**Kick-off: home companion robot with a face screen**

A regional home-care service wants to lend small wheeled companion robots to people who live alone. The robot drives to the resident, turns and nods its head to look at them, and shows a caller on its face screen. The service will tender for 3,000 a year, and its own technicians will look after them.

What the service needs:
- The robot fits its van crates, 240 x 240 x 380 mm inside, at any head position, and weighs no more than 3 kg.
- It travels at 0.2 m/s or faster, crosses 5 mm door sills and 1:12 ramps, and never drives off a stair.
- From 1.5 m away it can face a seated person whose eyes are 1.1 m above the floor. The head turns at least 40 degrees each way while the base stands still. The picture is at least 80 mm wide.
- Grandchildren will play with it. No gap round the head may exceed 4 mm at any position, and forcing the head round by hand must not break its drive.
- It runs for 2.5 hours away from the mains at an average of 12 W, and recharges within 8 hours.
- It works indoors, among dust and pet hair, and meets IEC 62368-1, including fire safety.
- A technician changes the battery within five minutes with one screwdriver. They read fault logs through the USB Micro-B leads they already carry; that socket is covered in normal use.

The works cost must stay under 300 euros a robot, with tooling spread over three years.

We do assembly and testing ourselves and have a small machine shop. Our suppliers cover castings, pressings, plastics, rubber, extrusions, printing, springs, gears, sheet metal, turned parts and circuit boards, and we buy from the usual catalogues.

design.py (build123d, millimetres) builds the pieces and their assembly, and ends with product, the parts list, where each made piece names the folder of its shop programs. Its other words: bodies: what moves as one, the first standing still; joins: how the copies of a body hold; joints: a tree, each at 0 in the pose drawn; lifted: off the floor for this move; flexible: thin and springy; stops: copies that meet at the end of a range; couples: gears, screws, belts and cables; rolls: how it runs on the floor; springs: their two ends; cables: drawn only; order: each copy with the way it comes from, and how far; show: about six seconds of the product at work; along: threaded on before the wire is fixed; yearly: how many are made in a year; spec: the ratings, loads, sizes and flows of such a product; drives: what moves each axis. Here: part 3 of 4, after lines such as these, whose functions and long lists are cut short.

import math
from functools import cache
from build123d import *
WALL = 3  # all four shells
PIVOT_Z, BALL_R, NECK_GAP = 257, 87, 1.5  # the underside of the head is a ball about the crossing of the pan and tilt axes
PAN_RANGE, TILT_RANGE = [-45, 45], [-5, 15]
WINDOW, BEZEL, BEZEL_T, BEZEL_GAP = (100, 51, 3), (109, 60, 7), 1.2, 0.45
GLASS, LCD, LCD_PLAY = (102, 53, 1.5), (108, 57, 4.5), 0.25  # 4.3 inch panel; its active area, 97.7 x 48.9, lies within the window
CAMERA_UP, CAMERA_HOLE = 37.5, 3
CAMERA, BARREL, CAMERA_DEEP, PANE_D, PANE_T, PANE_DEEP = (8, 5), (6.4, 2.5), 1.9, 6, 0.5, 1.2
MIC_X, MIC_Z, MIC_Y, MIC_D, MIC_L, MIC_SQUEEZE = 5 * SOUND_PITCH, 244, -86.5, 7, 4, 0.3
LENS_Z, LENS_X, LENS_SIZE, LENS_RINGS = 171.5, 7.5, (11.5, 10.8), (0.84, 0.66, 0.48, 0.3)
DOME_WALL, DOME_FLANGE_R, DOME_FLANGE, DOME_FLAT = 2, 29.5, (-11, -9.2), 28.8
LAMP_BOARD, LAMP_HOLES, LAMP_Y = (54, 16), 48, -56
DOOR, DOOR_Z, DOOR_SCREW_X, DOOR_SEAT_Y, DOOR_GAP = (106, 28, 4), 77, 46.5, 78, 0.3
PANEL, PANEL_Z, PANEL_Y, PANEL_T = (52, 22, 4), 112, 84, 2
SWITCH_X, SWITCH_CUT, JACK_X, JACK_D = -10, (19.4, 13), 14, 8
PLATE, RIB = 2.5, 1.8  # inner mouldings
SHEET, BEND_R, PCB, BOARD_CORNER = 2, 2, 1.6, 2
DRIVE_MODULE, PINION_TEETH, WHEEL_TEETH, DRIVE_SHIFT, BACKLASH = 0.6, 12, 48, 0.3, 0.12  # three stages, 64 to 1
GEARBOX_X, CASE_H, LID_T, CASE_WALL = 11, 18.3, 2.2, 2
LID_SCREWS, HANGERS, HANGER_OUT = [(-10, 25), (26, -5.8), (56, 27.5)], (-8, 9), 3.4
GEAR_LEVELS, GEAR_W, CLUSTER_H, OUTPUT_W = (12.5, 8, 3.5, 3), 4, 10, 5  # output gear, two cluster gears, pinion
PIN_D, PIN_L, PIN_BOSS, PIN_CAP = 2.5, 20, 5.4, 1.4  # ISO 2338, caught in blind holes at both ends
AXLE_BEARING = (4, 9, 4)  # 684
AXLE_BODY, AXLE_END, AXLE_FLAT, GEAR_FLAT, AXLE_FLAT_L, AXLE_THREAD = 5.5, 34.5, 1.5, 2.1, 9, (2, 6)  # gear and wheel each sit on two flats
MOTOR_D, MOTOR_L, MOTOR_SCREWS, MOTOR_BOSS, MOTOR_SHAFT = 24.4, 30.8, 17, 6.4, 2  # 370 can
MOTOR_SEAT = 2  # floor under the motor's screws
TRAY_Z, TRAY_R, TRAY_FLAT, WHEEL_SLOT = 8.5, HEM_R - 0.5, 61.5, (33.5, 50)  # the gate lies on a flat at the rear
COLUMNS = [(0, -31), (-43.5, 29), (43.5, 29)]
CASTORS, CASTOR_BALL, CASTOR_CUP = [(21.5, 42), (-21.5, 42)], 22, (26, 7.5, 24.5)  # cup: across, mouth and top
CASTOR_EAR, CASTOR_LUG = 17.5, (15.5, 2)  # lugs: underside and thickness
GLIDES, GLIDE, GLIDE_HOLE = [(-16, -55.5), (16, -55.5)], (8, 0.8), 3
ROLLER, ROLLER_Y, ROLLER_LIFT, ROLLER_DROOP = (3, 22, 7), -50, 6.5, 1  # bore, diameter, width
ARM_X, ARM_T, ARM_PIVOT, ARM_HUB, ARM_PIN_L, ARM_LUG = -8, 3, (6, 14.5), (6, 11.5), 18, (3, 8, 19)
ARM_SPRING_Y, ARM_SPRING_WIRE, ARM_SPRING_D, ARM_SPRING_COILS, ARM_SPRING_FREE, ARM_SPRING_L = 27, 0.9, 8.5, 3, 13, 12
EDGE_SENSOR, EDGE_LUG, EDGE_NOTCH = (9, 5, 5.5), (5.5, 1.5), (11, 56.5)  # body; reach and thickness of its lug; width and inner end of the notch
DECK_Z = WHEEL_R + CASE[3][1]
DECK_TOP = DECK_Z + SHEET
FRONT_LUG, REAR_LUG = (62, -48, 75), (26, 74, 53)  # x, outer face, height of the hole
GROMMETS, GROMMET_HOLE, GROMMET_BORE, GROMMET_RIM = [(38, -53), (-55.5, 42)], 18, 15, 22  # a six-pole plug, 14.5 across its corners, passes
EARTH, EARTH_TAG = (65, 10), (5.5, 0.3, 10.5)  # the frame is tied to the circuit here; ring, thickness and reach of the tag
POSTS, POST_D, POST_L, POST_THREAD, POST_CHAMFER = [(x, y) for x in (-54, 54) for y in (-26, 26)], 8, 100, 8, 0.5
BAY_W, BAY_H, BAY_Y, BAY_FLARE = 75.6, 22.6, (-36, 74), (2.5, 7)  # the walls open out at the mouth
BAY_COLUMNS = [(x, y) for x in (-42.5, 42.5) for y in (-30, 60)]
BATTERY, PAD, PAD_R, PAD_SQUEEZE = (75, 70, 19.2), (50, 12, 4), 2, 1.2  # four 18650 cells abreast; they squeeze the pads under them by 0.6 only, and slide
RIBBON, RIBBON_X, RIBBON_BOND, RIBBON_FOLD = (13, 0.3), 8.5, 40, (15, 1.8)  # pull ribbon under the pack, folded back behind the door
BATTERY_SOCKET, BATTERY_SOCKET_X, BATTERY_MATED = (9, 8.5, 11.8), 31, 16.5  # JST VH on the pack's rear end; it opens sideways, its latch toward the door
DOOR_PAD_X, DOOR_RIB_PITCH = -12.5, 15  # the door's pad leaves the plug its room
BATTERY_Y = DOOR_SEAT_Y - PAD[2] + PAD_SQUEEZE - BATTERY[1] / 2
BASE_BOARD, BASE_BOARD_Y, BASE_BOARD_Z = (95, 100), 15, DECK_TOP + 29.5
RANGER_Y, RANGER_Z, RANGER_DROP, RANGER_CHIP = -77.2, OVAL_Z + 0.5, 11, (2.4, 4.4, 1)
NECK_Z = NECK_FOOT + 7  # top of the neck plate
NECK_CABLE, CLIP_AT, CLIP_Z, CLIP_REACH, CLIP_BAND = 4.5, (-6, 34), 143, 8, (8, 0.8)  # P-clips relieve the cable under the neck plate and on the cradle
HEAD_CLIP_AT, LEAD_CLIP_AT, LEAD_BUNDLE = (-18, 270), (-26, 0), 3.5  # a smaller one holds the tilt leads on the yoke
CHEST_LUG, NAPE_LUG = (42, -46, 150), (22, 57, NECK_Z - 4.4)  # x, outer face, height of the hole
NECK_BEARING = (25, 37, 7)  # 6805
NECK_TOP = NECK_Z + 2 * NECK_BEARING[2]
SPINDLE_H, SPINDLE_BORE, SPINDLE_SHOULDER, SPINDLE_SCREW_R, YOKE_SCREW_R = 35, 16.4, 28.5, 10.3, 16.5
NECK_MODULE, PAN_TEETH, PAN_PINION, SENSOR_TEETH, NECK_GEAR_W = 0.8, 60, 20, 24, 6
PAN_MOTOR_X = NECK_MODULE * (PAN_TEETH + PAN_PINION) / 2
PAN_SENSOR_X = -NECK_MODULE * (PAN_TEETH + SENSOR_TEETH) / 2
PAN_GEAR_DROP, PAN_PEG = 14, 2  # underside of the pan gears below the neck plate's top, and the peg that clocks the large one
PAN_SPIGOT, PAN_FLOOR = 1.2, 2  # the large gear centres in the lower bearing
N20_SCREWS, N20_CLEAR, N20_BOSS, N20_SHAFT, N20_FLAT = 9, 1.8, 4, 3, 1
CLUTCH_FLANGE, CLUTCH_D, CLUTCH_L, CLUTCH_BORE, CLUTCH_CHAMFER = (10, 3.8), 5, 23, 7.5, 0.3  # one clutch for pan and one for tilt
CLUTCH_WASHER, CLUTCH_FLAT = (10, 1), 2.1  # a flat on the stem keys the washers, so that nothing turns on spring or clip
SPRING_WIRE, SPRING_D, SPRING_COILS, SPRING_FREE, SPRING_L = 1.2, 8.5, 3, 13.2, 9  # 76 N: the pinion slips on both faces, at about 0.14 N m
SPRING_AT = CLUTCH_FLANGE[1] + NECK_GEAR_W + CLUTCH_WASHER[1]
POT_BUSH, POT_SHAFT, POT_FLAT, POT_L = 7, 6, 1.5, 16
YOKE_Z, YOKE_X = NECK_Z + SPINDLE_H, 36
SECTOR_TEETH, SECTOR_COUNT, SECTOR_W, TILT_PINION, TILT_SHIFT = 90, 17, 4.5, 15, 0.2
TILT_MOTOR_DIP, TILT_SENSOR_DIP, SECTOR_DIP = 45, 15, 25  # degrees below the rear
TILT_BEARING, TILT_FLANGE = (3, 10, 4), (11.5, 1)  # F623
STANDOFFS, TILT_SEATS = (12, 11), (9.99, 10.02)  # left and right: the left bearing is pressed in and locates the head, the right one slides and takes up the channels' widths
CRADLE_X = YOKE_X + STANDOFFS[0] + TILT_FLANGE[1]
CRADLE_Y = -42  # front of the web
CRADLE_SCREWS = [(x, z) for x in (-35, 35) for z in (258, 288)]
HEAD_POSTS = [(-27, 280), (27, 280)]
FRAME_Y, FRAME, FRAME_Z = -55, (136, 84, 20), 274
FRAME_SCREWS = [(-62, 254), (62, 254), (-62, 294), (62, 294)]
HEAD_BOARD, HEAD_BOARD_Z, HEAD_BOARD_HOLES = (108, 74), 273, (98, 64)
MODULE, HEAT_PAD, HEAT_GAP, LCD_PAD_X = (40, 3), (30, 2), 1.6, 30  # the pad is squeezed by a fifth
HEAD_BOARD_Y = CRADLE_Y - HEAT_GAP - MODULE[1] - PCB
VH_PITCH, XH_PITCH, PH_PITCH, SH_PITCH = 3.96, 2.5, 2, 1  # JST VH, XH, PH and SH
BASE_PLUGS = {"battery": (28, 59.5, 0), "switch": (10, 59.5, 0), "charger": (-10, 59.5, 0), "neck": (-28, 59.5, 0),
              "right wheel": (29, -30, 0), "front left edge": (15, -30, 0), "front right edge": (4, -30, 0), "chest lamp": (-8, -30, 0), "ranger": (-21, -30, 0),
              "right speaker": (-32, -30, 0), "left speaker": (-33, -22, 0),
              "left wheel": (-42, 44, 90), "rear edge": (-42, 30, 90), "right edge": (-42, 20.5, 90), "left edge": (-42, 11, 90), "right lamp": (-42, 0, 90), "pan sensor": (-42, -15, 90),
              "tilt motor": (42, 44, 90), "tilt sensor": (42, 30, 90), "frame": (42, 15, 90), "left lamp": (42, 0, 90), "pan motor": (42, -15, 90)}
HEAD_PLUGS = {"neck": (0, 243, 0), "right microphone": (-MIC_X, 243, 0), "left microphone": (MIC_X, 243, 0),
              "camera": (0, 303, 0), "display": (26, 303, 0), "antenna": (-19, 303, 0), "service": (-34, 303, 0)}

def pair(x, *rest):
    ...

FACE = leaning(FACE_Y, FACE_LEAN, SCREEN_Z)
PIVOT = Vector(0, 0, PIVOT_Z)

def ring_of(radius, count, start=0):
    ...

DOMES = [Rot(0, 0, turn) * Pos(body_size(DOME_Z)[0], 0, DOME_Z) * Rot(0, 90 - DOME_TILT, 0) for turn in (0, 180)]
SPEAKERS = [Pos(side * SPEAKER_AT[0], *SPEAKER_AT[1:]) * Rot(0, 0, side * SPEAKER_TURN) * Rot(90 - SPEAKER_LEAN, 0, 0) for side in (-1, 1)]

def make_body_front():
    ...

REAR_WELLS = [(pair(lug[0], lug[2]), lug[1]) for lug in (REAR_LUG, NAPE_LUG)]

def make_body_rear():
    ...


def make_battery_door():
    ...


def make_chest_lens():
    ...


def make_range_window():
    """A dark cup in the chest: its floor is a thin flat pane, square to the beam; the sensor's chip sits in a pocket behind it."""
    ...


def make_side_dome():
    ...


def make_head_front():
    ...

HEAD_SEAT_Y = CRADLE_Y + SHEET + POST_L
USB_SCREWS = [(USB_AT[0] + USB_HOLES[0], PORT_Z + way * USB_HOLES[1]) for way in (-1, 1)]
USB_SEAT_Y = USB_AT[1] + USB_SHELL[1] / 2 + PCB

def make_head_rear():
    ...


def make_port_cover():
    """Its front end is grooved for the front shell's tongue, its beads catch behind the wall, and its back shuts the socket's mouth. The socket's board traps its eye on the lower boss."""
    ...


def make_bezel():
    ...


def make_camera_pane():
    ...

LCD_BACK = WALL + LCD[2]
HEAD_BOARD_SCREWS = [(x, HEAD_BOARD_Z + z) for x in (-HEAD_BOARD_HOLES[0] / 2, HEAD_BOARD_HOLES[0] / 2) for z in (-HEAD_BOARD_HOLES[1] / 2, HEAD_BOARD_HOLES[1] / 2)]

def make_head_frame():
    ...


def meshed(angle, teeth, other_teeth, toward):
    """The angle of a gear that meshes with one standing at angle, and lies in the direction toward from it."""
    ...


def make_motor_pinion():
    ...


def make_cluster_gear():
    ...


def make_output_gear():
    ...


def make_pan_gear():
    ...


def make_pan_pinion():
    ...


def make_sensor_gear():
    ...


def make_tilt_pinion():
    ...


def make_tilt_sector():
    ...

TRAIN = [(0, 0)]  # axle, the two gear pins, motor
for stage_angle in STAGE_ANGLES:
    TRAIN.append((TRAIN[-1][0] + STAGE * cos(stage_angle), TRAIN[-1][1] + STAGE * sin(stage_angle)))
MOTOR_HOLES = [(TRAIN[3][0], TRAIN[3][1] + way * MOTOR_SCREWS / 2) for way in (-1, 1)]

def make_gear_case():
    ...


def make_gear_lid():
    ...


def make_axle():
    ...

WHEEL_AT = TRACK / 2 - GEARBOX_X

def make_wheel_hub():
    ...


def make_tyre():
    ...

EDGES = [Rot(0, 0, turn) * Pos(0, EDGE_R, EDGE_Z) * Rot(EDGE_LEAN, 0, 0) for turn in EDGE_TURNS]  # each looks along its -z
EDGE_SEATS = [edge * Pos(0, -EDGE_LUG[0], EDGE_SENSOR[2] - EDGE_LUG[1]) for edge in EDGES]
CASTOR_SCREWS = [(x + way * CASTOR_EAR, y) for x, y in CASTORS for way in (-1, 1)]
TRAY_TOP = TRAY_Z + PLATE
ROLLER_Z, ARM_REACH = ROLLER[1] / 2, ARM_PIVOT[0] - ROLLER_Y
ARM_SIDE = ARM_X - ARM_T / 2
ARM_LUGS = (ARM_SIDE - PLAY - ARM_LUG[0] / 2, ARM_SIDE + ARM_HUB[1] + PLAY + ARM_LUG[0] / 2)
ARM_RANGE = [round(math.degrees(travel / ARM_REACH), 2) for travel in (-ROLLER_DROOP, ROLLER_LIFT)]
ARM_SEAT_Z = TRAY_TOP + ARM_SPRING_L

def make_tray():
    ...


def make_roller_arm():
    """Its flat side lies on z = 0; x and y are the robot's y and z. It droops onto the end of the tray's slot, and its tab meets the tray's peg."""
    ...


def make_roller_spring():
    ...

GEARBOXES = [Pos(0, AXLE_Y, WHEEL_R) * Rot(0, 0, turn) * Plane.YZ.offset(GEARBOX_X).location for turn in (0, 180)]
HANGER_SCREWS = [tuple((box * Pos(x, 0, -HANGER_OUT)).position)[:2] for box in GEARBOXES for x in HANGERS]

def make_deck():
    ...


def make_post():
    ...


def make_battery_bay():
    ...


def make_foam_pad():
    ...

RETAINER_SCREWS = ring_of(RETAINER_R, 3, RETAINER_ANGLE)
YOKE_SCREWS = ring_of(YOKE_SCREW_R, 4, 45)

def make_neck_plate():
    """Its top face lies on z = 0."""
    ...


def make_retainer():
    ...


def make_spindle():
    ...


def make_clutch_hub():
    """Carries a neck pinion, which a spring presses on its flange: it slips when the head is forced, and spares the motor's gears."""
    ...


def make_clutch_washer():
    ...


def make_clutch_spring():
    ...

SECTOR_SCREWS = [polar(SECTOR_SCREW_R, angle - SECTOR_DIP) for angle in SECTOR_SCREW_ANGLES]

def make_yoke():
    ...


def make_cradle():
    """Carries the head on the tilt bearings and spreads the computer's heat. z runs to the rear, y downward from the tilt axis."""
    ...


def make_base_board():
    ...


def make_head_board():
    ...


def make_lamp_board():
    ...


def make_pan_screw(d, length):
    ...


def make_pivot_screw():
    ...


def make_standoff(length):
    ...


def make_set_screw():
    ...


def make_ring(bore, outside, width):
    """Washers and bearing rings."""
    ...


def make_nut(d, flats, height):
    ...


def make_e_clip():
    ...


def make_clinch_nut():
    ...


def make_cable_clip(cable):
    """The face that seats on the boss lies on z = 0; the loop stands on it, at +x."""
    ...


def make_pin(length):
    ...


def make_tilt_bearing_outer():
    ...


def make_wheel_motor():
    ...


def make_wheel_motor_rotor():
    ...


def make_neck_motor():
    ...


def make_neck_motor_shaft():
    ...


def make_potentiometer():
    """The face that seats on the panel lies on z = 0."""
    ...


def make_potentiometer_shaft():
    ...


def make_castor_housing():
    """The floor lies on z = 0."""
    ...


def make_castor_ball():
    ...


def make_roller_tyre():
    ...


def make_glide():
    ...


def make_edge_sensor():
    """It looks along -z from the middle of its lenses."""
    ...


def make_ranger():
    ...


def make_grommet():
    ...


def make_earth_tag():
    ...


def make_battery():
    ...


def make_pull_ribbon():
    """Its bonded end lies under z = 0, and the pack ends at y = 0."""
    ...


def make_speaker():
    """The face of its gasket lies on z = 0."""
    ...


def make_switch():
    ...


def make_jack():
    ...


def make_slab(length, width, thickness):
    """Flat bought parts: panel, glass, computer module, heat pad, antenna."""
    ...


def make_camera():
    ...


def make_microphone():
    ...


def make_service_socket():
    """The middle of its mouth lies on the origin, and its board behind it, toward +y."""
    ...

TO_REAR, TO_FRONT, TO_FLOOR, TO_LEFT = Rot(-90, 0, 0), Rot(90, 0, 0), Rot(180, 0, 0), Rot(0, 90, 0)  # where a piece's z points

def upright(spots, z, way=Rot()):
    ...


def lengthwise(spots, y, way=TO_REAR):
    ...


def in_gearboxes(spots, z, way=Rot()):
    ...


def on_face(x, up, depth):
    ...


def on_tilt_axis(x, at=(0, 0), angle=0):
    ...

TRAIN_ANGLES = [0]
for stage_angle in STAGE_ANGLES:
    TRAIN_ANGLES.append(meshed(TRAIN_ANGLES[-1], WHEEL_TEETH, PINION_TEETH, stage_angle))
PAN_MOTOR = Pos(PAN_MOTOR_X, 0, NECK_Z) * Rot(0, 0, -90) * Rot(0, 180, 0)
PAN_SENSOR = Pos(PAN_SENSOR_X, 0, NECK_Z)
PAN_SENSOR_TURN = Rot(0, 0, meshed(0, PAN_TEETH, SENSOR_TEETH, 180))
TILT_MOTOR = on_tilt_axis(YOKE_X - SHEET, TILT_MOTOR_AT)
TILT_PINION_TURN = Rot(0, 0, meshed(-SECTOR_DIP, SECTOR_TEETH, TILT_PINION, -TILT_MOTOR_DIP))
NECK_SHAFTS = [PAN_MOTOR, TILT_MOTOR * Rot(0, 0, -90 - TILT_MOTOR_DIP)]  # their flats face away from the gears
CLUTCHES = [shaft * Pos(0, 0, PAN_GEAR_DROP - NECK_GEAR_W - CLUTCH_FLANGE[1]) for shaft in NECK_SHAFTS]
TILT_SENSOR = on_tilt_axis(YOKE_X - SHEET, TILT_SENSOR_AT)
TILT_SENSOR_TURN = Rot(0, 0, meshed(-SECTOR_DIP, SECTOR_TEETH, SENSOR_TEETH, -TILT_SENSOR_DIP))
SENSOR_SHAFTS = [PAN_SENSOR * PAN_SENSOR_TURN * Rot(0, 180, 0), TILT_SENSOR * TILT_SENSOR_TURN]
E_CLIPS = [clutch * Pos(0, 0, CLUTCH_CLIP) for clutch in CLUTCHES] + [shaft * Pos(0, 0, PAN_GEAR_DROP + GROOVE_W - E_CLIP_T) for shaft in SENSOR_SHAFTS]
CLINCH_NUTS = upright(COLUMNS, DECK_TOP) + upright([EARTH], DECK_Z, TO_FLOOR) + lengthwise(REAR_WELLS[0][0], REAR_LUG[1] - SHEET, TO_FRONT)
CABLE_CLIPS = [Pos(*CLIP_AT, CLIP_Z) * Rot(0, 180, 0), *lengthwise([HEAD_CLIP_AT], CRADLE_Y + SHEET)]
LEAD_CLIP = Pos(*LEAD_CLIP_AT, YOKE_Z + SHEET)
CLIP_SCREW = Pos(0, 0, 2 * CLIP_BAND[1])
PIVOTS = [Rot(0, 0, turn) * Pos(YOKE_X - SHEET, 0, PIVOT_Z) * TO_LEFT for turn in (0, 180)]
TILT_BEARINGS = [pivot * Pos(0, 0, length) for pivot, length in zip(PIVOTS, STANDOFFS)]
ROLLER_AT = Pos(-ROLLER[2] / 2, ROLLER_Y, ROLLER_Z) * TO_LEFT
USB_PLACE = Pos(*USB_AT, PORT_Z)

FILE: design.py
LAMPS = [Pos(0, LAMP_Y + PCB, LENS_Z) * TO_FRONT, *(dome * Pos(0, 0, DOME_FLANGE[0] - PCB) for dome in DOMES)]
PADS = [*(Pos(x, BATTERY_Y, DECK_TOP) * Rot(0, 0, 90) for x in (-22, 22)), Pos(DOOR_PAD_X, DOOR_SEAT_Y, DOOR_Z) * TO_FRONT,
        *(on_face(x, 0, LCD_BACK + PAD[2]) * Rot(0, 0, 90) for x in (-LCD_PAD_X, LCD_PAD_X))]

if __name__ == "__main__":
    tapping, small_tapping = make_pan_screw(2.9, 9.5), make_pan_screw(2.2, 6.5)
    dome, lamp_board, pad, post, grommet, edge_sensor, microphone = make_side_dome(), make_lamp_board(), make_foam_pad(), make_post(), make_grommet(), make_edge_sensor(), make_microphone()
    case, lid, axle, hub, tyre, pin = make_gear_case(), make_gear_lid(), make_axle(), make_wheel_hub(), make_tyre(), make_pin(PIN_L)
    pinion, cluster, output, motor, rotor = make_motor_pinion(), make_cluster_gear(), make_output_gear(), make_wheel_motor(), make_wheel_motor_rotor()
    neck_motor, neck_shaft, pot, pot_shaft, sensor_gear = make_neck_motor(), make_neck_motor_shaft(), make_potentiometer(), make_potentiometer_shaft(), make_sensor_gear()
    tilt_outer, pivot_screw, clinch_nut, speaker, cable_clip = make_tilt_bearing_outer(), make_pivot_screw(), make_clinch_nut(), make_speaker(), make_cable_clip(NECK_CABLE)
    clutch_hub, clutch_washer, clutch_spring, set_screw, e_clip = make_clutch_hub(), make_clutch_washer(), make_clutch_spring(), make_set_screw(), make_e_clip()
    castor_cup, castor_ball, glide = make_castor_housing(), make_castor_ball(), make_glide()
    axle_seats = [box * Pos(0, 0, z) for box in GEARBOXES for z in (PLATE - AXLE_BEARING[2], CASE_H)]
    neck_seats = [Pos(0, 0, NECK_Z + k * NECK_BEARING[2]) for k in (0, 1)]
    assembly = Compound(children=[
        Location() * make_body_front(),  # Body front shell-1
        Location() * make_body_rear(),  # Body rear shell-1
        Location() * make_battery_door(),  # Battery door-1
        Location() * make_chest_lens(),  # Chest lens-1
        Location() * make_range_window(),  # Range window-1
        *[place * dome for place in DOMES],  # Side dome
        *[place * lamp_board for place in LAMPS],  # Lamp board
        *[lamp * place * small_tapping for lamp in LAMPS for place in upright(pair(LAMP_HOLES / 2, 0), 0, TO_FLOOR)],  # Lamp screw
        Pos(0, RANGER_Y, RANGER_Z) * TO_FRONT * make_ranger(),  # Range sensor-1
        Pos(0, RANGER_Y + 1, RANGER_Z - RANGER_DROP) * TO_REAR * small_tapping,  # Range sensor screw-1
        *[place * speaker for place in SPEAKERS],  # Speaker
        Pos(SWITCH_X, PANEL_Y, PANEL_Z) * TO_REAR * make_switch(),  # Main switch-1
        Pos(JACK_X, PANEL_Y, PANEL_Z) * TO_REAR * make_jack(),  # Charging socket-1
        Pos(JACK_X, PANEL_Y - PANEL_T, PANEL_Z) * TO_FRONT * make_nut(JACK_D, 13, 4),  # Socket nut-1
        *[place * tapping for place in lengthwise(pair(FRONT_LUG[0], FRONT_LUG[2]), FRONT_LUG[1] + SHEET) + lengthwise(pair(CHEST_LUG[0], CHEST_LUG[2]), CHEST_LUG[1] + PLATE + 0.17)],  # Front shell screw
        *[place * make_pan_screw(3, 6) for place in lengthwise(REAR_WELLS[0][0], REAR_LUG[1] + PLATE)],  # Lower shell screw
        *[place * tapping for place in lengthwise(REAR_WELLS[1][0], NAPE_LUG[1] + PLATE)],  # Upper shell screw
        *[place * tapping for place in lengthwise(pair(DOOR_SCREW_X, DOOR_Z), DOOR_SEAT_Y + 2)],  # Door screw

        Pos(0, 0, DECK_Z) * make_deck(),  # Deck-1
        *[place * clinch_nut for place in CLINCH_NUTS],  # Clinch nut
        *[place * grommet for place in upright(GROMMETS, DECK_Z) + upright([(0, 0)], YOKE_Z)],  # Grommet
        Pos(*EARTH, DECK_TOP) * Rot(0, 0, -90) * make_earth_tag(),  # Earth tag-1
        Pos(*EARTH, DECK_TOP + EARTH_TAG[1]) * make_pan_screw(3, 4),  # Earth screw-1
        *[place * post for place in upright(POSTS, DECK_TOP) + lengthwise(HEAD_POSTS, CRADLE_Y + SHEET)],  # Post
        *[place * make_pan_screw(3, 8) for place in upright(POSTS, DECK_Z, TO_FLOOR) + lengthwise(HEAD_POSTS, CRADLE_Y, TO_FRONT) + lengthwise(HEAD_POSTS, HEAD_SEAT_Y + PLATE)],  # Post screw
        Pos(0, 0, DECK_TOP) * make_battery_bay(),  # Battery bay-1
        *[place * tapping for place in upright(BAY_COLUMNS, DECK_Z, TO_FLOOR)],  # Bay screw
        *[place * pad for place in PADS],  # Foam pad
        Pos(0, BATTERY_Y, DECK_TOP + BAY_H) * make_battery(),  # Battery-1
        Pos(RIBBON_X, BATTERY_Y + BATTERY[1] / 2, DECK_TOP + BAY_H - BATTERY[2]) * make_pull_ribbon(),  # Pull ribbon-1
        Pos(0, BASE_BOARD_Y, BASE_BOARD_Z) * make_base_board(),  # Base board-1
        *[place * tapping for place in upright(BAY_COLUMNS, BASE_BOARD_Z + PCB)],  # Base board screw
        Location() * make_tray(),  # Bottom tray-1
        *[place * make_pan_screw(3, 6) for place in upright(COLUMNS, DECK_Z - PLATE, TO_FLOOR)],  # Tray screw
        *[place * castor_cup for place in upright(CASTORS, 0)],  # Castor cup
        *[place * castor_ball for place in upright(CASTORS, 0)],  # Castor ball
        *[place * small_tapping for place in upright(CASTOR_SCREWS, sum(CASTOR_LUG))],  # Castor screw
        *[place * glide for place in upright(GLIDES, TRAY_Z)],  # Nose glide
        Plane.YZ.offset(ARM_SIDE).location * make_roller_arm(),  # Roller arm-1
        Pos(sum(ARM_LUGS) / 2 - ARM_PIN_L / 2, *ARM_PIVOT) * TO_LEFT * make_pin(ARM_PIN_L),  # Arm pin-1
        Pos(ARM_X, ARM_SPRING_Y, TRAY_TOP) * make_roller_spring(),  # Roller spring-1
        ROLLER_AT * make_ring(ROLLER[0], 5.1, ROLLER[2]),  # Roller inner ring-1
        ROLLER_AT * make_roller_tyre(),  # Roller-1
        ROLLER_AT * Pos(0, 0, ROLLER[2]) * make_pan_screw(2.9, 13),  # Roller screw-1
        *[place * edge_sensor for place in EDGES],  # Edge sensor
        *[seat * Pos(0, 0, EDGE_LUG[1]) * small_tapping for seat in EDGE_SEATS],  # Edge sensor screw

        *[box * case for box in GEARBOXES],  # Gear case
        *[place * tapping for place in upright(HANGER_SCREWS, DECK_TOP)],  # Gear case screw
        *[place * lid for place in in_gearboxes([(0, 0)], CASE_H)],  # Gear lid
        *[place * make_pan_screw(2.2, 9.5) for place in in_gearboxes(LID_SCREWS, CASE_H + LID_T)],  # Lid screw

        *[place * motor for place in in_gearboxes(TRAIN[3:], 0)],  # Wheel motor
        *[place * rotor for place in in_gearboxes(TRAIN[3:], 0)],  # Wheel motor rotor
        *[place * make_pan_screw(3, 5) for place in in_gearboxes(MOTOR_HOLES, MOTOR_SEAT)],  # Wheel motor screw
        *[place * pinion for place in in_gearboxes(TRAIN[3:], GEAR_LEVELS[3], Rot(0, 0, TRAIN_ANGLES[3]))],  # Motor pinion
        *[place * pin for place in in_gearboxes(TRAIN[1:3], 0)],  # Gear pin
        *[box * Pos(*TRAIN[k], GEAR_LEVELS[k]) * Rot(0, 0, TRAIN_ANGLES[k]) * cluster for box in GEARBOXES for k in (1, 2)],  # Cluster gear
        *[place * output for place in in_gearboxes([(0, 0)], GEAR_LEVELS[0])],  # Output gear
        *[box * axle for box in GEARBOXES],  # Axle
        *[place * make_ring(AXLE_BEARING[0], 5.6, AXLE_BEARING[2]) for place in axle_seats],  # Axle bearing inner
        *[place * make_ring(5.7, *AXLE_BEARING[1:]) for place in axle_seats],  # Axle bearing outer
        *[place * hub for place in in_gearboxes([(0, 0)], WHEEL_AT)],  # Wheel hub
        *[place * tyre for place in in_gearboxes([(0, 0)], WHEEL_AT)],  # Tyre
        *[place * make_pan_screw(2, 6) for place in in_gearboxes([(0, 0)], AXLE_END + 2)],  # Wheel screw

        Pos(0, 0, NECK_Z) * make_neck_plate(),  # Neck plate-1
        *[place * make_pan_screw(3, 12) for place in upright(POSTS, NECK_Z)],  # Neck plate screw
        *[place * cable_clip for place in CABLE_CLIPS],  # Cable clip
        CABLE_CLIPS[0] * CLIP_SCREW * tapping,  # Cable clip screw-1
        LEAD_CLIP * make_cable_clip(LEAD_BUNDLE),  # Lead clip-1
        *[place * CLIP_SCREW * make_pan_screw(3, 4) for place in (LEAD_CLIP, CABLE_CLIPS[1])],  # Clip screw
        *[place * make_ring(NECK_BEARING[0], 28.8, NECK_BEARING[2]) for place in neck_seats],  # Neck bearing inner
        *[place * make_ring(28.9, *NECK_BEARING[1:]) for place in neck_seats],  # Neck bearing outer
        Pos(0, 0, NECK_TOP) * make_retainer(),  # Bearing retainer-1
        *[place * tapping for place in upright(RETAINER_SCREWS, NECK_TOP + SHEET)],  # Retainer screw
        Pos(0, 0, NECK_Z) * make_spindle(),  # Spindle-1
        Pos(0, 0, NECK_Z - PAN_GEAR_DROP) * make_pan_gear(),  # Pan gear-1
        *[place * make_pan_screw(2.2, 9.5) for place in upright(ring_of(SPINDLE_SCREW_R, 3), NECK_Z - PAN_FLOOR, TO_FLOOR)],  # Pan gear screw
        *[place * neck_motor for place in (PAN_MOTOR, TILT_MOTOR)],  # Neck motor
        *[place * neck_shaft for place in NECK_SHAFTS],  # Neck motor shaft
        *[PAN_MOTOR * place * make_pan_screw(1.6, 4) for place in upright(pair(N20_SCREWS / 2, 0), PLATE)],  # Pan motor screw
        *[clutch * clutch_hub for clutch in CLUTCHES],  # Clutch hub
        *[clutch * Pos(0, N20_FLAT + 4, CLUTCH_FLANGE[1] / 2) * TO_REAR * set_screw for clutch in CLUTCHES],  # Set screw
        Pos(PAN_MOTOR_X, 0, NECK_Z - PAN_GEAR_DROP) * Rot(0, 0, meshed(0, PAN_TEETH, PAN_PINION, 0)) * make_pan_pinion(),  # Pan pinion-1
        *[clutch * Pos(0, 0, z) * clutch_washer for clutch in CLUTCHES for z in (SPRING_AT - CLUTCH_WASHER[1], SPRING_AT + SPRING_L)],  # Clutch washer
        *[clutch * Pos(0, 0, SPRING_AT) * clutch_spring for clutch in CLUTCHES],  # Clutch spring
        *[place * e_clip for place in E_CLIPS],  # E-clip
        *[place * pot for place in (PAN_SENSOR * TO_FLOOR, TILT_SENSOR * Rot(0, 0, 90))],  # Angle sensor
        *[place * pot_shaft for place in SENSOR_SHAFTS],  # Angle sensor shaft
        *[place * make_nut(POT_BUSH, 10, 2) for place in (PAN_SENSOR * TO_FLOOR * Pos(0, 0, PLATE), TILT_SENSOR * Pos(0, 0, SHEET))],  # Angle sensor nut
        *[place * sensor_gear for place in (PAN_SENSOR * PAN_SENSOR_TURN * Pos(0, 0, -PAN_GEAR_DROP), TILT_SENSOR * TILT_SENSOR_TURN * Pos(0, 0, PAN_GEAR_DROP - NECK_GEAR_W))],  # Sensor gear

        Pos(0, 0, YOKE_Z) * make_yoke(),  # Yoke-1
        *[place * tapping for place in upright(YOKE_SCREWS, YOKE_Z + SHEET)],  # Yoke screw
        *[TILT_MOTOR * place * make_ring(1.7, 4, PLATE - SHEET) for place in upright(pair(N20_SCREWS / 2, 0), SHEET)],  # Tilt motor washer
        *[TILT_MOTOR * place * make_pan_screw(1.6, 4) for place in upright(pair(N20_SCREWS / 2, 0), PLATE)],  # Tilt motor screw
        TILT_MOTOR * TILT_PINION_TURN * Pos(0, 0, PAN_GEAR_DROP - NECK_GEAR_W) * make_tilt_pinion(),  # Tilt pinion-1
        PIVOTS[0] * make_standoff(STANDOFFS[0]),  # Left standoff-1
        PIVOTS[1] * make_standoff(STANDOFFS[1]),  # Right standoff-1
        *[place * make_ring(TILT_BEARING[0], 4.9, TILT_BEARING[2]) for place in TILT_BEARINGS],  # Tilt bearing inner
        *[place * tilt_outer for place in TILT_BEARINGS],  # Tilt bearing outer
        *[place * Pos(0, 0, TILT_BEARING[2]) * pivot_screw for place in TILT_BEARINGS],  # Pivot screw
        Pos(0, CRADLE_Y, PIVOT_Z) * TO_REAR * make_cradle(),  # Cradle-1
        on_tilt_axis(CRADLE_X - SHEET - SECTOR_W, angle=-SECTOR_DIP) * make_tilt_sector(),  # Tilt sector-1
        *[on_tilt_axis(CRADLE_X, at) * tapping for at in SECTOR_SCREWS],  # Sector screw
        *[place * tapping for place in lengthwise(CRADLE_SCREWS, CRADLE_Y + SHEET)],  # Cradle screw

        Location() * make_head_frame(),  # Head frame-1
        Pos(0, HEAD_BOARD_Y, HEAD_BOARD_Z) * TO_REAR * make_head_board(),  # Head board-1
        *[place * small_tapping for place in lengthwise(HEAD_BOARD_SCREWS, HEAD_BOARD_Y + PCB)],  # Head board screw
        Pos(0, HEAD_BOARD_Y + PCB, HEAD_BOARD_Z) * TO_REAR * make_slab(MODULE[0], *MODULE),  # Computer module-1
        Pos(0, CRADLE_Y - HEAT_GAP, HEAD_BOARD_Z) * TO_REAR * make_slab(HEAT_PAD[0], *HEAT_PAD),  # Heat pad-1
        Pos(-27, FRAME_Y, 308) * TO_FRONT * make_slab(30, 8, 0.3),  # Antenna-1
        on_face(0, CAMERA_UP, CAMERA_DEEP) * make_camera(),  # Camera-1
        Location() * make_head_front(),  # Head front shell-1
        *[place * tapping for place in lengthwise(FRAME_SCREWS, FRAME_Y + PLATE)],  # Head frame screw
        on_face(0, 0, BEZEL_T) * make_bezel(),  # Bezel-1
        on_face(0, 0, WALL) * make_slab(*GLASS),  # Screen glass-1
        on_face(0, 0, LCD_BACK) * make_slab(*LCD),  # Screen panel-1
        on_face(0, CAMERA_UP, PANE_DEEP + PANE_T) * make_camera_pane(),  # Camera pane-1
        *[place * microphone for place in lengthwise(pair(MIC_X, MIC_Z), MIC_Y, TO_FRONT)],  # Microphone
        Location() * make_head_rear(),  # Head rear shell-1
        USB_PLACE * make_service_socket(),  # Service socket-1
        *[place * small_tapping for place in lengthwise(USB_SCREWS, USB_SEAT_Y - PCB, TO_FRONT)],  # Service socket screw
        Location() * make_port_cover(),  # Port cover-1
    ])


def n(name, *numbers):
    """Names of copies: n("Post", 1, 2)."""
    return [f"{name}-{k}" for k in numbers or (1,)]


def all_of(name, count):
    return n(name, *range(1, count + 1))


def put(copies, way=None, travel=20):
    return {"put": copies, "from": list(way), "travel": travel} if way else {"put": copies}


def group(name, *steps):
    return {"group": name, "steps": list(steps)}


def made(folder, material, finish, **more):
    return {"folder": folder, "material": material, "finish": finish, **more}


def bought(name, material, finish, grams, **more):
    return {"bought": name, "material": material, "finish": finish, "grams": grams, **more}


def thread(d, pitch, start, end, male=False):
    return {"male": male, "d": d, "pitch": pitch, "from": list(start), "to": list(end)}


ABOVE, BELOW, FRONT, REAR, LEFT, RIGHT = (0, 0, 1), (0, 0, -1), (0, -1, 0), (0, 1, 0), (1, 0, 0), (-1, 0, 0)
SIDES = (("left", 1, LEFT, RIGHT), ("right", 2, RIGHT, LEFT))  # name, copy, outward, inward
INTO_FACE = tuple(-FACE.z_dir)


def gearbox_steps(name, k, out, inward):
    first, second = 2 * k - 1, 2 * k
    return [group(f"{name} axle", put(n("Axle", k)), put(n("Output gear", k), out, 25)),
            group(f"{name} lid", put(n("Gear lid", k)), put(n("Axle bearing outer", second) + n("Axle bearing inner", second), inward)),
            group(f"{name} gearbox", put(n("Gear case", k)), put(n("Axle bearing outer", first) + n("Axle bearing inner", first), out), put(n("Gear pin", first, second), out, 25),
                  put(n("Wheel motor", k) + n("Wheel motor rotor", k), inward), put(n("Wheel motor screw", first, second), out, 25), put(n("Motor pinion", k), out),
                  put(n("Cluster gear", second), out), put(n("Cluster gear", first), out), put([f"@{name} axle"], out, 25), put([f"@{name} lid"], out, 25),
                  put(n("Lid screw", 3 * k - 2, 3 * k - 1, 3 * k), out)),
            group(f"{name} wheel", put(n("Wheel hub", k)), {"put": n("Tyre", k), "in_place": "poured"}),
            group(f"{name} dome", put(n("Side dome", k)), put(n("Lamp board", k + 1), tuple(-Plane(DOMES[k - 1]).z_dir)), put(n("Lamp screw", second + 1, second + 2), tuple(-Plane(DOMES[k - 1]).z_dir)))]


def clutch_parts(k):
    return n("Clutch hub", k) + n("Clutch washer", 2 * k - 1, 2 * k) + n("Clutch spring", k) + n("E-clip", k) + n("Set screw", k)


def e_clip_step(k):
    return put(n("E-clip", k), tuple(-Plane(E_CLIPS[k - 1]).y_dir), 12)


def set_screw_step(k):
    return put(n("Set screw", k), tuple(Plane(CLUTCHES[k - 1]).y_dir), 12)


def clutch_steps(name, k, pinion):
    stem = tuple(Plane(CLUTCHES[k - 1]).z_dir)
    stack = n(pinion) + n("Clutch washer", 2 * k - 1) + n("Clutch spring", k) + n("Clutch washer", 2 * k)
    return group(f"{name} clutch", put(n("Clutch hub", k)), *(put([copy], stem, 25) for copy in stack), e_clip_step(k))


def gearbox_joints(name, k):
    axes = [list((GEARBOXES[k - 1] * Pos(*at, level_z + 2)).position) for at, level_z in zip(TRAIN, GEAR_LEVELS)]
    return [{"name": f"{name} {part}", "type": "hinge", "on": "base", "moves": f"{name} {part}", "at": at, "axis": list(LEFT)} for part, at in zip(TRAIN_BODIES, axes)]


def gearbox_couples(name, k):
    gears = n("Output gear", k) + n("Cluster gear", 2 * k - 1, 2 * k) + n("Motor pinion", k)
    return [{"follows": f"{name} {TRAIN_BODIES[i + 1]}", "drive": f"{name} {TRAIN_BODIES[i]}", "ratio": -WHEEL_TEETH / PINION_TEETH, "between": [gears[i + 1], gears[i]]} for i in range(3)]


TRAIN_BODIES = ("wheel", "second gear", "first gear", "rotor")
WHEEL_MOTOR = "brushed DC motor 370, 6 V, 6000 rpm, 3 mN m, 1.5 A at stall, with knurled shaft and two-channel Hall encoder"
NECK_MOTOR = "micro metal gear motor N20, 6 V, 30 rpm"
POTENTIOMETER = "conductive-plastic position potentiometer, 10k linear, 300 degrees, M7 bush, 6 mm D shaft with clip groove"
CASTOR = "ball castor 22, cup 26, two lugs 35 apart, steel ball, 15 kg"
NOSE_ROLLER = "acetal-tyred ball-bearing roller 3 x 22 x 7, crowned"
SCREEN = "4.3 inch LCD module 960 x 480, active area 97.7 x 48.9, with bonded cover glass, 2.8 V and 1.8 V, backlight 40 mA, 0.8 W"
TILT_BEARING_NAME = "flanged ball bearing F623ZZ, 3 x 10 x 4"
SCREWS = {"TAPPING 2.9x9.5": ("Front shell screw", "Upper shell screw", "Door screw", "Bay screw", "Base board screw", "Gear case screw",
                              "Cable clip screw", "Retainer screw", "Yoke screw", "Sector screw", "Cradle screw", "Head frame screw"), "TAPPING 2.9x13": ("Roller screw",),
          "TAPPING 2.2x6.5": ("Lamp screw", "Range sensor screw", "Castor screw", "Edge sensor screw", "Head board screw", "Service socket screw"), "TAPPING 2.2x9.5": ("Pan gear screw", "Lid screw"),
          "ISO7045 M3x4": ("Earth screw", "Clip screw"), "ISO7045 M3x5": ("Wheel motor screw",), "ISO7045 M3x6": ("Lower shell screw", "Tray screw"), "ISO7045 M3x8": ("Post screw",), "ISO7045 M3x12": ("Neck plate screw",),
          "ISO7045 M1.6x4": ("Pan motor screw", "Tilt motor screw"), "ISO4762 M3x12": ("Pivot screw",), "ISO4026 M2x4": ("Set screw",)}
TWO_CORES, THREE_CORES = ("red plastic", "black plastic"), ("red plastic", "yellow plastic", "black plastic")
WHITE, BLACK, GEAR_WHITE = "#f6f6f8 plastic", "black plastic", "#e9e6da plastic"


def lead(d, finish, *points):
    """A cable through (x, y, z) on the base, or (body, x, y, z); it passes each point toward the next."""
    bodies, spots = [p[0] if len(p) > 3 else "base" for p in points], [Vector(p[-3:]) for p in points]
    steps = [(b - a).normalized() for a, b in zip(spots, spots[1:])]
    ways = [(a + b).normalized() for a, b in zip([steps[0], *steps], [*steps, steps[-1]])]
    return {"d": d, "finish": finish, "through": [[body, list(spot), list(way)] for body, spot, way in zip(bodies, spots, ways)]}


def flex(d, finishes, sideways, first_gap, *points, into, pitch, rise=9):
    """Cores side by side: from terminals first_gap apart, along the points, into the poles of a socket of the base board."""
    middle, asides = lead(d, None, *points, *plug(into, rise))["through"], [Vector(sideways)]
    for body, spot, way in middle:
        asides.append((asides[-1] - Vector(way) * Vector(way).dot(asides[-1])).normalized())
    twist = (math.degrees(math.atan2(asides[-1].Y, asides[-1].X)) - BASE_PLUGS[into][2] + 90) % 180 - 90
    runs = len(middle) - 3
    gaps = [first_gap, first_gap, *[d + 0.1] * runs, pitch]
    steps = [aside.rotate(Axis((0, 0, 0), way), twist * min(max(k - 1, 0) / runs, 1)) * gap
             for k, (aside, gap, (body, spot, way)) in enumerate(zip(asides[1:], gaps, middle))]
    return [{"d": d, "finish": finish, "through": [[body, list(Vector(spot) + step * (k - (len(finishes) - 1) / 2)), way] for step, (body, spot, way) in zip(steps, middle)]}
            for k, finish in enumerate(finishes)]


def plug(name, rise=9):
    """The last two points of a cable that comes down into a socket of the base board."""
    x, y, turn = BASE_PLUGS[name]
    return (x, y, BASE_BOARD_Z + PCB + rise), (x, y, BASE_BOARD_Z + PCB)


def head_plug(name, rise=7):
    x, z, turn = HEAD_PLUGS[name]
    return ("head", x, HEAD_BOARD_Y + PCB + rise, z), ("head", x, HEAD_BOARD_Y + PCB, z)


def at(place, x=0, y=0, z=0):
    return tuple((place * Pos(x, y, z)).position)


ENCODERS = [at(box, TRAIN[3][0], TRAIN[3][1] + 9.5, -MOTOR_L - 8.1) for box in GEARBOXES]
BATTERY_PLUG = [(BATTERY_SOCKET_X + BATTERY_SOCKET[0] / 2 - reach, BATTERY_Y + (BATTERY[1] + BATTERY_SOCKET[1]) / 2, DECK_TOP + BAY_H - BATTERY[2] / 2) for reach in (BATTERY_SOCKET[0], BATTERY_MATED)]


def through_clip(clip, cable, rise=0):
    """A cable's run through a P-clip."""
    return [at(clip, CLIP_REACH, way * (CLIP_BAND[0] / 2 + 1), cable / 2 + CLIP_BAND[1] + rise) for way in (-1, -0.7, 0.7, 1)]


def edge_lead(k):
    """The first two points of an edge sensor's lead, which leaves opposite its lug."""
    return [at(EDGES[k], 0, EDGE_SENSOR[1] / 2 + step, EDGE_SENSOR[2] / 2) for step in (0, 1)]


def on(body, *points):
    return [(body, *point) for point in points]


product = {
    "name": "Home companion robot with face screen",
    "yearly": 3000,
    "pieces": {
        # Body shells, door, tray and bay are flame-retardant: they are the fire enclosure of the battery, its lead and the charger.
        "Body front shell": made("body_front", "ABS V0", WHITE), "Body rear shell": made("body_rear", "ABS V0", WHITE), "Battery door": made("battery_door", "ABS V0", WHITE),
        "Head front shell": made("head_front", "ABS", WHITE), "Head rear shell": made("head_rear", "ABS", WHITE), "Bezel": made("bezel", "ABS", WHITE),
        "Port cover": made("port_cover", "TPE", WHITE), "Camera pane": made("camera_pane", "acrylic", "clear"),
        "Chest lens": made("chest_lens", "PC", "#f3c4ee plastic"), "Range window": made("range_window", "PC", "#101014 plastic"), "Side dome": made("side_dome", "PC", "#f1eafa plastic"),
        "Bottom tray": made("tray", "PC-ABS V0", BLACK), "Battery bay": made("battery_bay", "PC-ABS V0", BLACK),
        "Roller arm": made("roller_arm", "PA6-GF30", BLACK), "Roller spring": made("roller_spring", "spring steel", "steel"), "Foam pad": made("foam_pad", "foam", "dark grey foam"),
        "Deck": made("deck", "steel DC01", "zinc steel"), "Post": made("post", "aluminium 6061-T6", "aluminium"),
        "Gear case": made("gear_case", "PA6-GF30", BLACK), "Gear lid": made("gear_lid", "PA6-GF30", BLACK), "Axle": made("axle", "stainless steel 303", "stainless steel"),
        "Motor pinion": made("motor_pinion", "brass C360", "brass"), "Cluster gear": made("cluster_gear", "acetal (POM)", GEAR_WHITE), "Output gear": made("output_gear", "PA6-GF30", BLACK),
        "Wheel hub": made("wheel_hub", "PA6-GF30", "grey plastic"), "Tyre": made("tyre", "TPE", "black rubber"),
        "Neck plate": made("neck_plate", "PA6-GF30", BLACK), "Bearing retainer": made("retainer", "steel DC01", "zinc steel"), "Spindle": made("spindle", "PA6-GF30", BLACK),
        "Pan gear": made("pan_gear", "acetal (POM)", GEAR_WHITE), "Pan pinion": made("pan_pinion", "PA6", GEAR_WHITE), "Sensor gear": made("sensor_gear", "PA6", GEAR_WHITE),
        "Clutch hub": made("clutch_hub", "brass C360", "brass"), "Clutch washer": made("clutch_washer", "stainless steel 304", "stainless steel"), "Clutch spring": made("clutch_spring", "spring steel", "steel"),
        "Yoke": made("yoke", "aluminium 5052-H32", "aluminium"), "Cradle": made("cradle", "aluminium 5052-H32", "aluminium"),
        "Tilt pinion": made("tilt_pinion", "PA6", GEAR_WHITE), "Tilt sector": made("tilt_sector", "acetal (POM)", GEAR_WHITE), "Head frame": made("head_frame", "PC-ABS", BLACK),
        "Base board": made("base_board", "FR4", "black"), "Head board": made("head_board", "FR4", "black"), "Lamp board": made("lamp_board", "FR4", "white"),

        # Motor screws, pivot screws and set screws are put in with thread-locking compound, which is not listed as a join
        **{name: {"bought": size} for size, names in SCREWS.items() for name in names},
        "Wheel screw": bought("pan head screw ISO 7045 M2 x 6 with thread-locking patch", "steel", "zinc steel", 0.25, threads=[thread(2, 0.4, (0, 0, 0), (0, 0, -6), male=True)]),
        "Clinch nut": {"bought": "CLINCH M3"}, "Left standoff": {"bought": f"STANDOFF M3x{STANDOFFS[0]}"}, "Right standoff": {"bought": f"STANDOFF M3x{STANDOFFS[1]}"},
        "Cable clip": bought("nylon P-clip for a 4.5 mm cable, band 8 x 0.8", "PA6", BLACK, 0.3), "Lead clip": bought("nylon P-clip for a 3.5 mm cable, band 8 x 0.8", "PA6", BLACK, 0.25),
        "Gear pin": {"bought": "ISO2338 2.5x20"}, "Arm pin": bought("half-length grooved pin ISO 8745 2.5 x 18", "steel", "zinc steel", 0.7), "E-clip": {"bought": "DIN6799 4", "flexible": True},
        "Main switch": {"bought": "SWITCH rocker", "finish": BLACK},
        "Charging socket": bought("DC barrel socket, panel 5.5 x 2.1, M8 x 1, 24 V 5 A", "PA6-GF30", BLACK, 2, threads=[thread(JACK_D, 1, (0, 0, 0), (0, 0, -8), male=True)]),
        "Socket nut": {"bought": "ISO4035 M8x1"},
        "Axle bearing inner": {"bought": "BEARING 684"}, "Axle bearing outer": {"bought": "BEARING 684"},
        "Neck bearing inner": {"bought": "BEARING 6805"}, "Neck bearing outer": {"bought": "BEARING 6805"},
        "Tilt bearing inner": bought(TILT_BEARING_NAME, "bearing steel", "steel", 0.4), "Tilt bearing outer": bought(TILT_BEARING_NAME, "bearing steel", "steel", 1.5),
        "Tilt motor washer": bought("steel washer 1.7 x 4 x 0.5", "steel", "zinc steel", 0.04),
        "Wheel motor": bought(WHEEL_MOTOR, "steel", "zinc steel", 48, threads=[thread(3, 0.5, (0, y, 0), (0, y, -3.5)) for y in (-MOTOR_SCREWS / 2, MOTOR_SCREWS / 2)]),
        "Wheel motor rotor": bought(WHEEL_MOTOR, "steel", "steel", 4),
        "Neck motor": bought(NECK_MOTOR, "steel", "zinc steel", 8.5, threads=[thread(1.6, 0.35, (x, 0, 0), (x, 0, -1.5)) for x in (-N20_SCREWS / 2, N20_SCREWS / 2)]),
        "Neck motor shaft": bought(NECK_MOTOR, "steel", "steel", 1.5),
        "Angle sensor": bought(POTENTIOMETER, "zinc steel", "zinc steel", 3.4, threads=[thread(POT_BUSH, 0.75, (0, 0, 0.5), (0, 0, 5), male=True)]),
        "Angle sensor shaft": bought(POTENTIOMETER, "aluminium", "aluminium", 1.1),
        "Angle sensor nut": bought("panel nut M7 x 0.75, 10 across flats", "nickel brass", "nickel", 0.7, threads=[thread(POT_BUSH, 0.75, (0, 0, 0), (0, 0, 2))]),
        "Castor cup": bought(CASTOR, "acetal (POM)", BLACK, 6), "Castor ball": bought(CASTOR, "bearing steel", "chrome", 43.8),
        "Roller inner ring": bought(NOSE_ROLLER, "bearing steel", "steel", 0.7), "Roller": bought(NOSE_ROLLER, "acetal (POM)", BLACK, 4.3),
        "Nose glide": bought("push-in PTFE glide, head 8 x 0.8, ribbed stem for a 3 mm hole", "PTFE", BLACK, 0.14),
        "Pull ribbon": bought("woven polyester ribbon 13 x 0.3, 70 long", "fabric", "black fabric", 0.2, flexible=True),
        "Earth tag": bought("tinned brass solder tag for M3, 0.3 thick", "brass", "tin", 0.1),
        "Grommet": bought("open rubber grommet, hole 18, bore 15, panel 2", "rubber", "black rubber", 1.2),
        "Battery": bought("lithium-ion pack 2S2P of four 18650 cells, 7.4 V 5.2 Ah, with protection board, thermistor and three-pole JST VH socket", "cells in PVC sleeve", "blue plastic", 200),
        "Edge sensor": bought("narrow-beam infrared cliff sensor, 5 to 50 mm, with lug and lead, 3.3 V 20 mA", "PC", BLACK, 0.8),
        "Range sensor": bought("time-of-flight range sensor module, 3.3 V 20 mA, with lead", "FR4", "green", 0.6),
        "Speaker": bought("boxed loudspeaker 20 x 30 x 7, 8 ohm, 2 W, with adhesive gasket and lead", "PC", BLACK, 5),
        "Screen glass": bought(SCREEN, "glass", "#14202c plastic", 25),  # clear glass over a dark panel
        "Screen panel": bought(SCREEN, "steel", "zinc steel", 50),
        "Camera": bought("camera module 8 x 8, 5 megapixel, 2.8 V 0.3 W, with ribbon", "PC", BLACK, 0.6),
        "Microphone": bought("electret microphone 6 x 2.7 in a 7 x 4 rubber boot, with lead", "rubber", "black rubber", 0.4),
        "Computer module": bought("phone-class computer module 40 x 40 with Wi-Fi, 3.8 V 3 W", "steel", "nickel", 10),
        "Heat pad": bought("soft thermal pad 30 x 30 x 2, 3 W/mK", "silicone", "grey rubber", 4.6),
        "Antenna": bought("self-adhesive flexible Wi-Fi antenna 30 x 8, with coaxial lead", "polyimide", BLACK, 0.5),
        "Service socket": bought("micro-USB B socket on a board 21 x 12, with two mounting holes and lead, 5 V", "FR4", BLACK, 1.5),
    },
    "bodies": {
        "base": n("Deck"),
        **{f"{name} wheel": n("Axle", k) + n("Output gear", k) + n("Axle bearing inner", 2 * k - 1, 2 * k) + n("Wheel hub", k) + n("Tyre", k) + n("Wheel screw", k) for name, k, *_ in SIDES},
        **{f"{name} second gear": n("Cluster gear", 2 * k - 1) for name, k, *_ in SIDES},
        **{f"{name} first gear": n("Cluster gear", 2 * k) for name, k, *_ in SIDES},
        **{f"{name} rotor": n("Wheel motor rotor", k) + n("Motor pinion", k) for name, k, *_ in SIDES},
        **{f"{name} castor": n("Castor ball", k) for name, k, *_ in SIDES},
        "roller arm": n("Roller arm") + n("Roller inner ring") + n("Roller screw"), "roller": n("Roller"),
        "pan pinion": n("Neck motor shaft", 1) + n("Pan pinion") + clutch_parts(1),
        "pan sensor": n("Angle sensor shaft", 1) + n("Sensor gear", 1) + n("E-clip", 3),
        "neck": n("Spindle") + n("Neck bearing inner", 1, 2) + n("Pan gear") + all_of("Pan gear screw", 3) + n("Yoke") + all_of("Yoke screw", 4) + n("Neck motor", 2) + n("Tilt motor screw", 1, 2)
        + n("Tilt motor washer", 1, 2) + n("Angle sensor", 2) + n("Angle sensor nut", 2) + n("Left standoff") + n("Right standoff") + n("Tilt bearing inner", 1, 2) + n("Pivot screw", 1, 2)
        + n("Grommet", 3) + n("Lead clip") + n("Clip screw", 1),
        "tilt pinion": n("Neck motor shaft", 2) + n("Tilt pinion") + clutch_parts(2),
        "tilt sensor": n("Angle sensor shaft", 2) + n("Sensor gear", 2) + n("E-clip", 4),
        "head": n("Cradle") + n("Tilt bearing outer", 1, 2) + n("Tilt sector") + n("Sector screw", 1, 2) + all_of("Cradle screw", 4) + n("Post", 5, 6) + n("Post screw", 5, 6, 7, 8)
        + n("Head frame") + n("Head board") + all_of("Head board screw", 4) + n("Computer module") + n("Heat pad") + n("Antenna") + n("Camera") + n("Head front shell")
        + all_of("Head frame screw", 4) + n("Bezel") + n("Screen glass") + n("Screen panel") + n("Foam pad", 4, 5) + n("Camera pane") + n("Microphone", 1, 2)
        + n("Head rear shell") + n("Service socket") + n("Service socket screw", 1, 2) + n("Port cover") + n("Cable clip", 2) + n("Clip screw", 2),
    },
    "joins": [
        *([copy, "Body front shell-1", "glue"] for copy in n("Chest lens") + n("Range window") + n("Speaker", 1, 2)), ["Main switch-1", "Body rear shell-1", "snap"],
        ["Pull ribbon-1", "Battery-1", "glue"], ["Arm pin-1", "Bottom tray-1", "press"], ["Tilt bearing outer-1", "Cradle-1", "press"],
        *([f"Grommet-{k}", sheet, "snap"] for k, sheet in enumerate(("Deck-1", "Deck-1", "Yoke-1"), 1)),
        *([nut, "Deck-1", "press"] for nut in all_of("Clinch nut", 6)), *([f"{side} standoff-1", "Yoke-1", "press"] for side in ("Left", "Right")),  # the sheet flows into their undercut
        *([f"Foam pad-{k + 1}", base, "glue"] for k, base in enumerate(("Deck-1", "Deck-1", "Battery door-1", "Screen panel-1", "Screen panel-1"))),
        # Output gears, gear pins and axle bearings have light or line-to-line fits; flats, blind holes and shoulders hold them
        *(join for k in (1, 2) for join in (
            [f"Motor pinion-{k}", f"Wheel motor rotor-{k}", "press"], [f"Output gear-{k}", f"Axle-{k}", "press"], [f"Tyre-{k}", f"Wheel hub-{k}", "overmould"],
            [f"Axle bearing outer-{2 * k - 1}", f"Gear case-{k}", "press"], [f"Axle bearing outer-{2 * k}", f"Gear lid-{k}", "press"],
            *([f"Axle bearing inner-{j}", f"Axle-{k}", "press"] for j in (2 * k - 1, 2 * k)), *([f"Gear pin-{j}", f"Gear case-{k}", "press"] for j in (2 * k - 1, 2 * k)),
            [f"Neck bearing outer-{k}", "Neck plate-1", "press"], [f"Neck bearing inner-{k}", "Spindle-1", "press"], [f"Sensor gear-{k}", f"Angle sensor shaft-{k}", "press"],
            [f"Microphone-{k}", "Head front shell-1", "press"],
            [f"E-clip-{k}", f"Clutch hub-{k}", "snap"], [f"E-clip-{k + 2}", f"Angle sensor shaft-{k}", "snap"])),
        ["Computer module-1", "Head board-1", "solder"], ["Heat pad-1", "Computer module-1", "glue"], ["Antenna-1", "Head frame-1", "glue"],
        *([f"{piece}-1", "Head front shell-1", "glue"] for piece in ("Bezel", "Screen panel", "Camera pane", "Camera")),
        ["Port cover-1", "Head rear shell-1", "snap"], *([glide, "Bottom tray-1", "press"] for glide in n("Nose glide", 1, 2)),
    ],
    "joints": [
        *(joint for name, k, *_ in SIDES for joint in gearbox_joints(name, k)),
        *({"name": f"{name} castor", "type": "hinge", "on": "base", "moves": f"{name} castor", "at": [*CASTORS[k - 1], CASTOR_BALL / 2], "axis": list(LEFT)} for name, k, *_ in SIDES),  # the balls roll every way
        {"name": "roller arm", "type": "hinge", "on": "base", "moves": "roller arm", "at": [ARM_X, *ARM_PIVOT], "axis": list(RIGHT), "range": ARM_RANGE, "lifted": True},  # it droops only off the floor
        {"name": "roller", "type": "hinge", "on": "roller arm", "moves": "roller", "at": [0, ROLLER_Y, ROLLER_Z], "axis": list(LEFT)},
        {"name": "pan", "type": "hinge", "on": "base", "moves": "neck", "at": [0, 0, NECK_Z + NECK_BEARING[2]], "axis": list(ABOVE), "range": PAN_RANGE},
        {"name": "pan pinion", "type": "hinge", "on": "base", "moves": "pan pinion", "at": [PAN_MOTOR_X, 0, NECK_Z], "axis": list(ABOVE)},
        {"name": "pan sensor", "type": "hinge", "on": "base", "moves": "pan sensor", "at": [PAN_SENSOR_X, 0, NECK_Z], "axis": list(ABOVE)},
        {"name": "tilt", "type": "hinge", "on": "neck", "moves": "head", "at": list(PIVOT), "axis": list(RIGHT), "range": TILT_RANGE},
        {"name": "tilt pinion", "type": "hinge", "on": "neck", "moves": "tilt pinion", "at": list(at(TILT_MOTOR)), "axis": list(RIGHT)},
        {"name": "tilt sensor", "type": "hinge", "on": "neck", "moves": "tilt sensor", "at": list(at(TILT_SENSOR)), "axis": list(RIGHT)},
    ],
    "stops": [{"joint": "roller arm", "at": end, "between": ["Roller arm-1", "Bottom tray-1"]} for end in ARM_RANGE],
    "couples": [
        *(couple for name, k, *_ in SIDES for couple in gearbox_couples(name, k)),
        {"follows": "pan pinion", "drive": "pan", "ratio": -PAN_TEETH / PAN_PINION, "between": ["Pan pinion-1", "Pan gear-1"]},
        {"follows": "pan sensor", "drive": "pan", "ratio": -PAN_TEETH / SENSOR_TEETH, "between": ["Sensor gear-1", "Pan gear-1"]},
        {"follows": "tilt pinion", "drive": "tilt", "ratio": -SECTOR_TEETH / TILT_PINION, "between": ["Tilt pinion-1", "Tilt sector-1"]},
        {"follows": "tilt sensor", "drive": "tilt", "ratio": -SECTOR_TEETH / SENSOR_TEETH, "between": ["Sensor gear-2", "Tilt sector-1"]},
    ],
    "springs": [*({"copy": f"Clutch spring-{k}", "from": [body, list(at(clutch, z=SPRING_AT))], "to": [body, list(at(clutch, z=SPRING_AT + SPRING_L))]}
                  for k, (body, clutch) in enumerate(zip(("pan pinion", "tilt pinion"), CLUTCHES), 1)),
                {"copy": "Roller spring-1", "from": ["base", [ARM_X, ARM_SPRING_Y, TRAY_TOP]], "to": ["roller arm", [ARM_X, ARM_SPRING_Y, ARM_SEAT_Z]]}],

    # Wheels: 3 mN m x 64 x 0.8, 94 rpm, 0.29 m/s. Neck motors: 0.06 N m steady, x 3 and x 6, x 0.95; their peak is where the clutches slip.
    "drives": [
        *({"joint": f"{name} wheel", "by": n("Wheel motor", k) + n("Wheel motor rotor", k), "rated": 0.15, "peak": 0.5, "speed": 560, "brake": False} for name, k, *_ in SIDES),
        {"joint": "pan", "by": ["Neck motor-1", "Neck motor shaft-1"], "rated": 0.17, "peak": 0.38, "speed": 60, "brake": False},
        {"joint": "tilt", "by": ["Neck motor-2", "Neck motor shaft-2"], "rated": 0.34, "peak": 0.8, "speed": 30, "brake": False},
    ],
    "rolls": {"along": list(FRONT), "wheels": [["left wheel", "Tyre-1"], ["right wheel", "Tyre-2"], ["left castor", "Castor ball-1"], ["right castor", "Castor ball-2"], ["roller", "Roller-1"]]},
    # Rails, all made on the base board:
    #   adapter  10 V 3 A from the 5 A charging socket, through a 4 A fuse, a surge diode and a cut-off that shuts above 10.8 V and against a reversed plug.
    #            It charges the battery at 8.4 V 1 A, watching the pack's thermistor, and carries the load meanwhile.
    #   VBAT     7.4 V from the battery through a 6.3 A slow fuse, or 9.6 V from the adapter through a diode while a transistor holds the battery off the load; 1.6 A in use, 5.7 A at the peak.
    #            It passes the main switch, which cuts all drives (the robot has no stop button); battery and switch have 10 A plugs and 0.8 mm2 leads.
    #            It feeds two double bridges and, by a 2 A slow fuse and the neck cable, the head board's 3.8 V 2 A converter (1.2 A at the peak).
    #   5 V      2 A converter: three lamp boards (lamp cables), audio amplifier -> two loudspeakers in parallel (speaker cables).
    #            The lamp cables have JST SH plugs at both ends and the 3.3 V sensors JST GH, so no sensor can be plugged into 5 V.
    #   3.3 V    0.3 A: controller, inertial sensor, encoders, angle sensors, five edge sensors, range sensor, each by its own cable.
    # Wheel motors: a bridge each, 1.5 A peak, with the encoder in the same six-core cable. Pan and tilt motors: a bridge each, 0.4 A peak. There are no brakes or fans.
    # The controller keeps the motors' mean voltage at their rating. It cruises at 0.25 m/s and changes speed at 1 m/s2, so it stops within 33 of the 40 by which
    # the front edge sensors lead the tyres; it reverses at 0.15 m/s at most, and then stops within 12.
    # The neck cable also carries the audio and the serial line, which the head board shifts from 3.3 V to the module's 1.8 V.
    # Head board: display and camera by ribbon over the frame's top edge, two microphones, antenna and service socket by lead. The green lead ties the steel frame to ground.
    # The leads of switch, charging socket and service socket lie in loops, so that they are plugged in while their shells stand 100 off.
    # The battery's lead lies in a loop above the door, and follows the pack right out.
    "cables": [
        *flex(2, THREE_CORES, ABOVE, VH_PITCH, *BATTERY_PLUG, (9, 82, 85), (-2, 85, 93.5), (-14, 85.5, 95), (-23, 85.5, 95), (-28.5, 83, 95), (-30.5, 78, 95), (-28.5, 73, 95), (-23, 70.5, 95), (-14, 70.5, 95), (4, 71, 95),
              (20, 74, 97), (28, 76, 104), (29, 76, 111), (28.5, 73.5, 118), (28, 68, 120.5), (28, 62, 118.5), into="battery", pitch=VH_PITCH, rise=BATTERY_MATED),
        *flex(2, ("red plastic", "orange plastic"), LEFT, 7, (SWITCH_X, PANEL_Y - 17, PANEL_Z), (SWITCH_X, PANEL_Y - 17.5, PANEL_Z), (-8, 52, 115), (0, 30, 119), (8, 8, 122), (10, -2, 115),
              (10, 8, 108), (10, 32, 109.5), (10, 52, 110), into="switch", pitch=VH_PITCH, rise=7),
        *flex(1.5, (*TWO_CORES, "black plastic"), LEFT, 2.2, (JACK_X, PANEL_Y - 13, PANEL_Z), (JACK_X, PANEL_Y - 15, PANEL_Z), (13, 54, 118), (4, 32, 125), (-8, 8, 122), (-10, -2, 114.5),
              (-10, 8, 107.5), (-10, 32, 107.5), (-10, 53, 107.5), into="charger", pitch=XH_PITCH, rise=5),
        lead(2.8, "black plastic", ENCODERS[0], (-31, *ENCODERS[0][1:]), (-45, 39, 49), (-55, 42, 58), (-55.5, 42, 70), (-63, 43, 100), (-62, 43.5, 111), (-53, 44, 116),
             (-44.5, 44, 111.5), *plug("left wheel", 7)),
        lead(2.8, "black plastic", ENCODERS[1], (28.5, *ENCODERS[1][1:]), (37.5, -58, 60), (38, -55.5, 70), (37, -53, 100), (36, -50, 111), (33, -41, 116), (30, -32.5, 111.5), *plug("right wheel", 7)),
        lead(1.6, "grey plastic", *edge_lead(0), (-32, -55, 21.5), (-26, -61.5, 23), (-12, -65, 24), (3, -66, 25), (20, -59, 27), (35, -51, 45), (35.5, -51, 62),
             (34, -50, 75), (10, -43, 104), (6, -36, 109), *plug("front right edge", 7)),
        lead(1.6, "grey plastic", *edge_lead(1), (35, -54.5, 24), (38.5, -54, 35), (40, -51, 48), (40, -50.5, 62), (39, -49, 75), (20, -45, 103), (17, -37.5, 109), *plug("front left edge", 6)),
        lead(1.6, "grey plastic", *edge_lead(2), (-60, 23, 24), (-61, 29, 35), (-57.5, 36, 50), (-56, 37.5, 62), (-57, 36.5, 72), (-62, 28, 97), (-58, 20.5, 110), (-49, 20, 113), *plug("right edge", 8)),
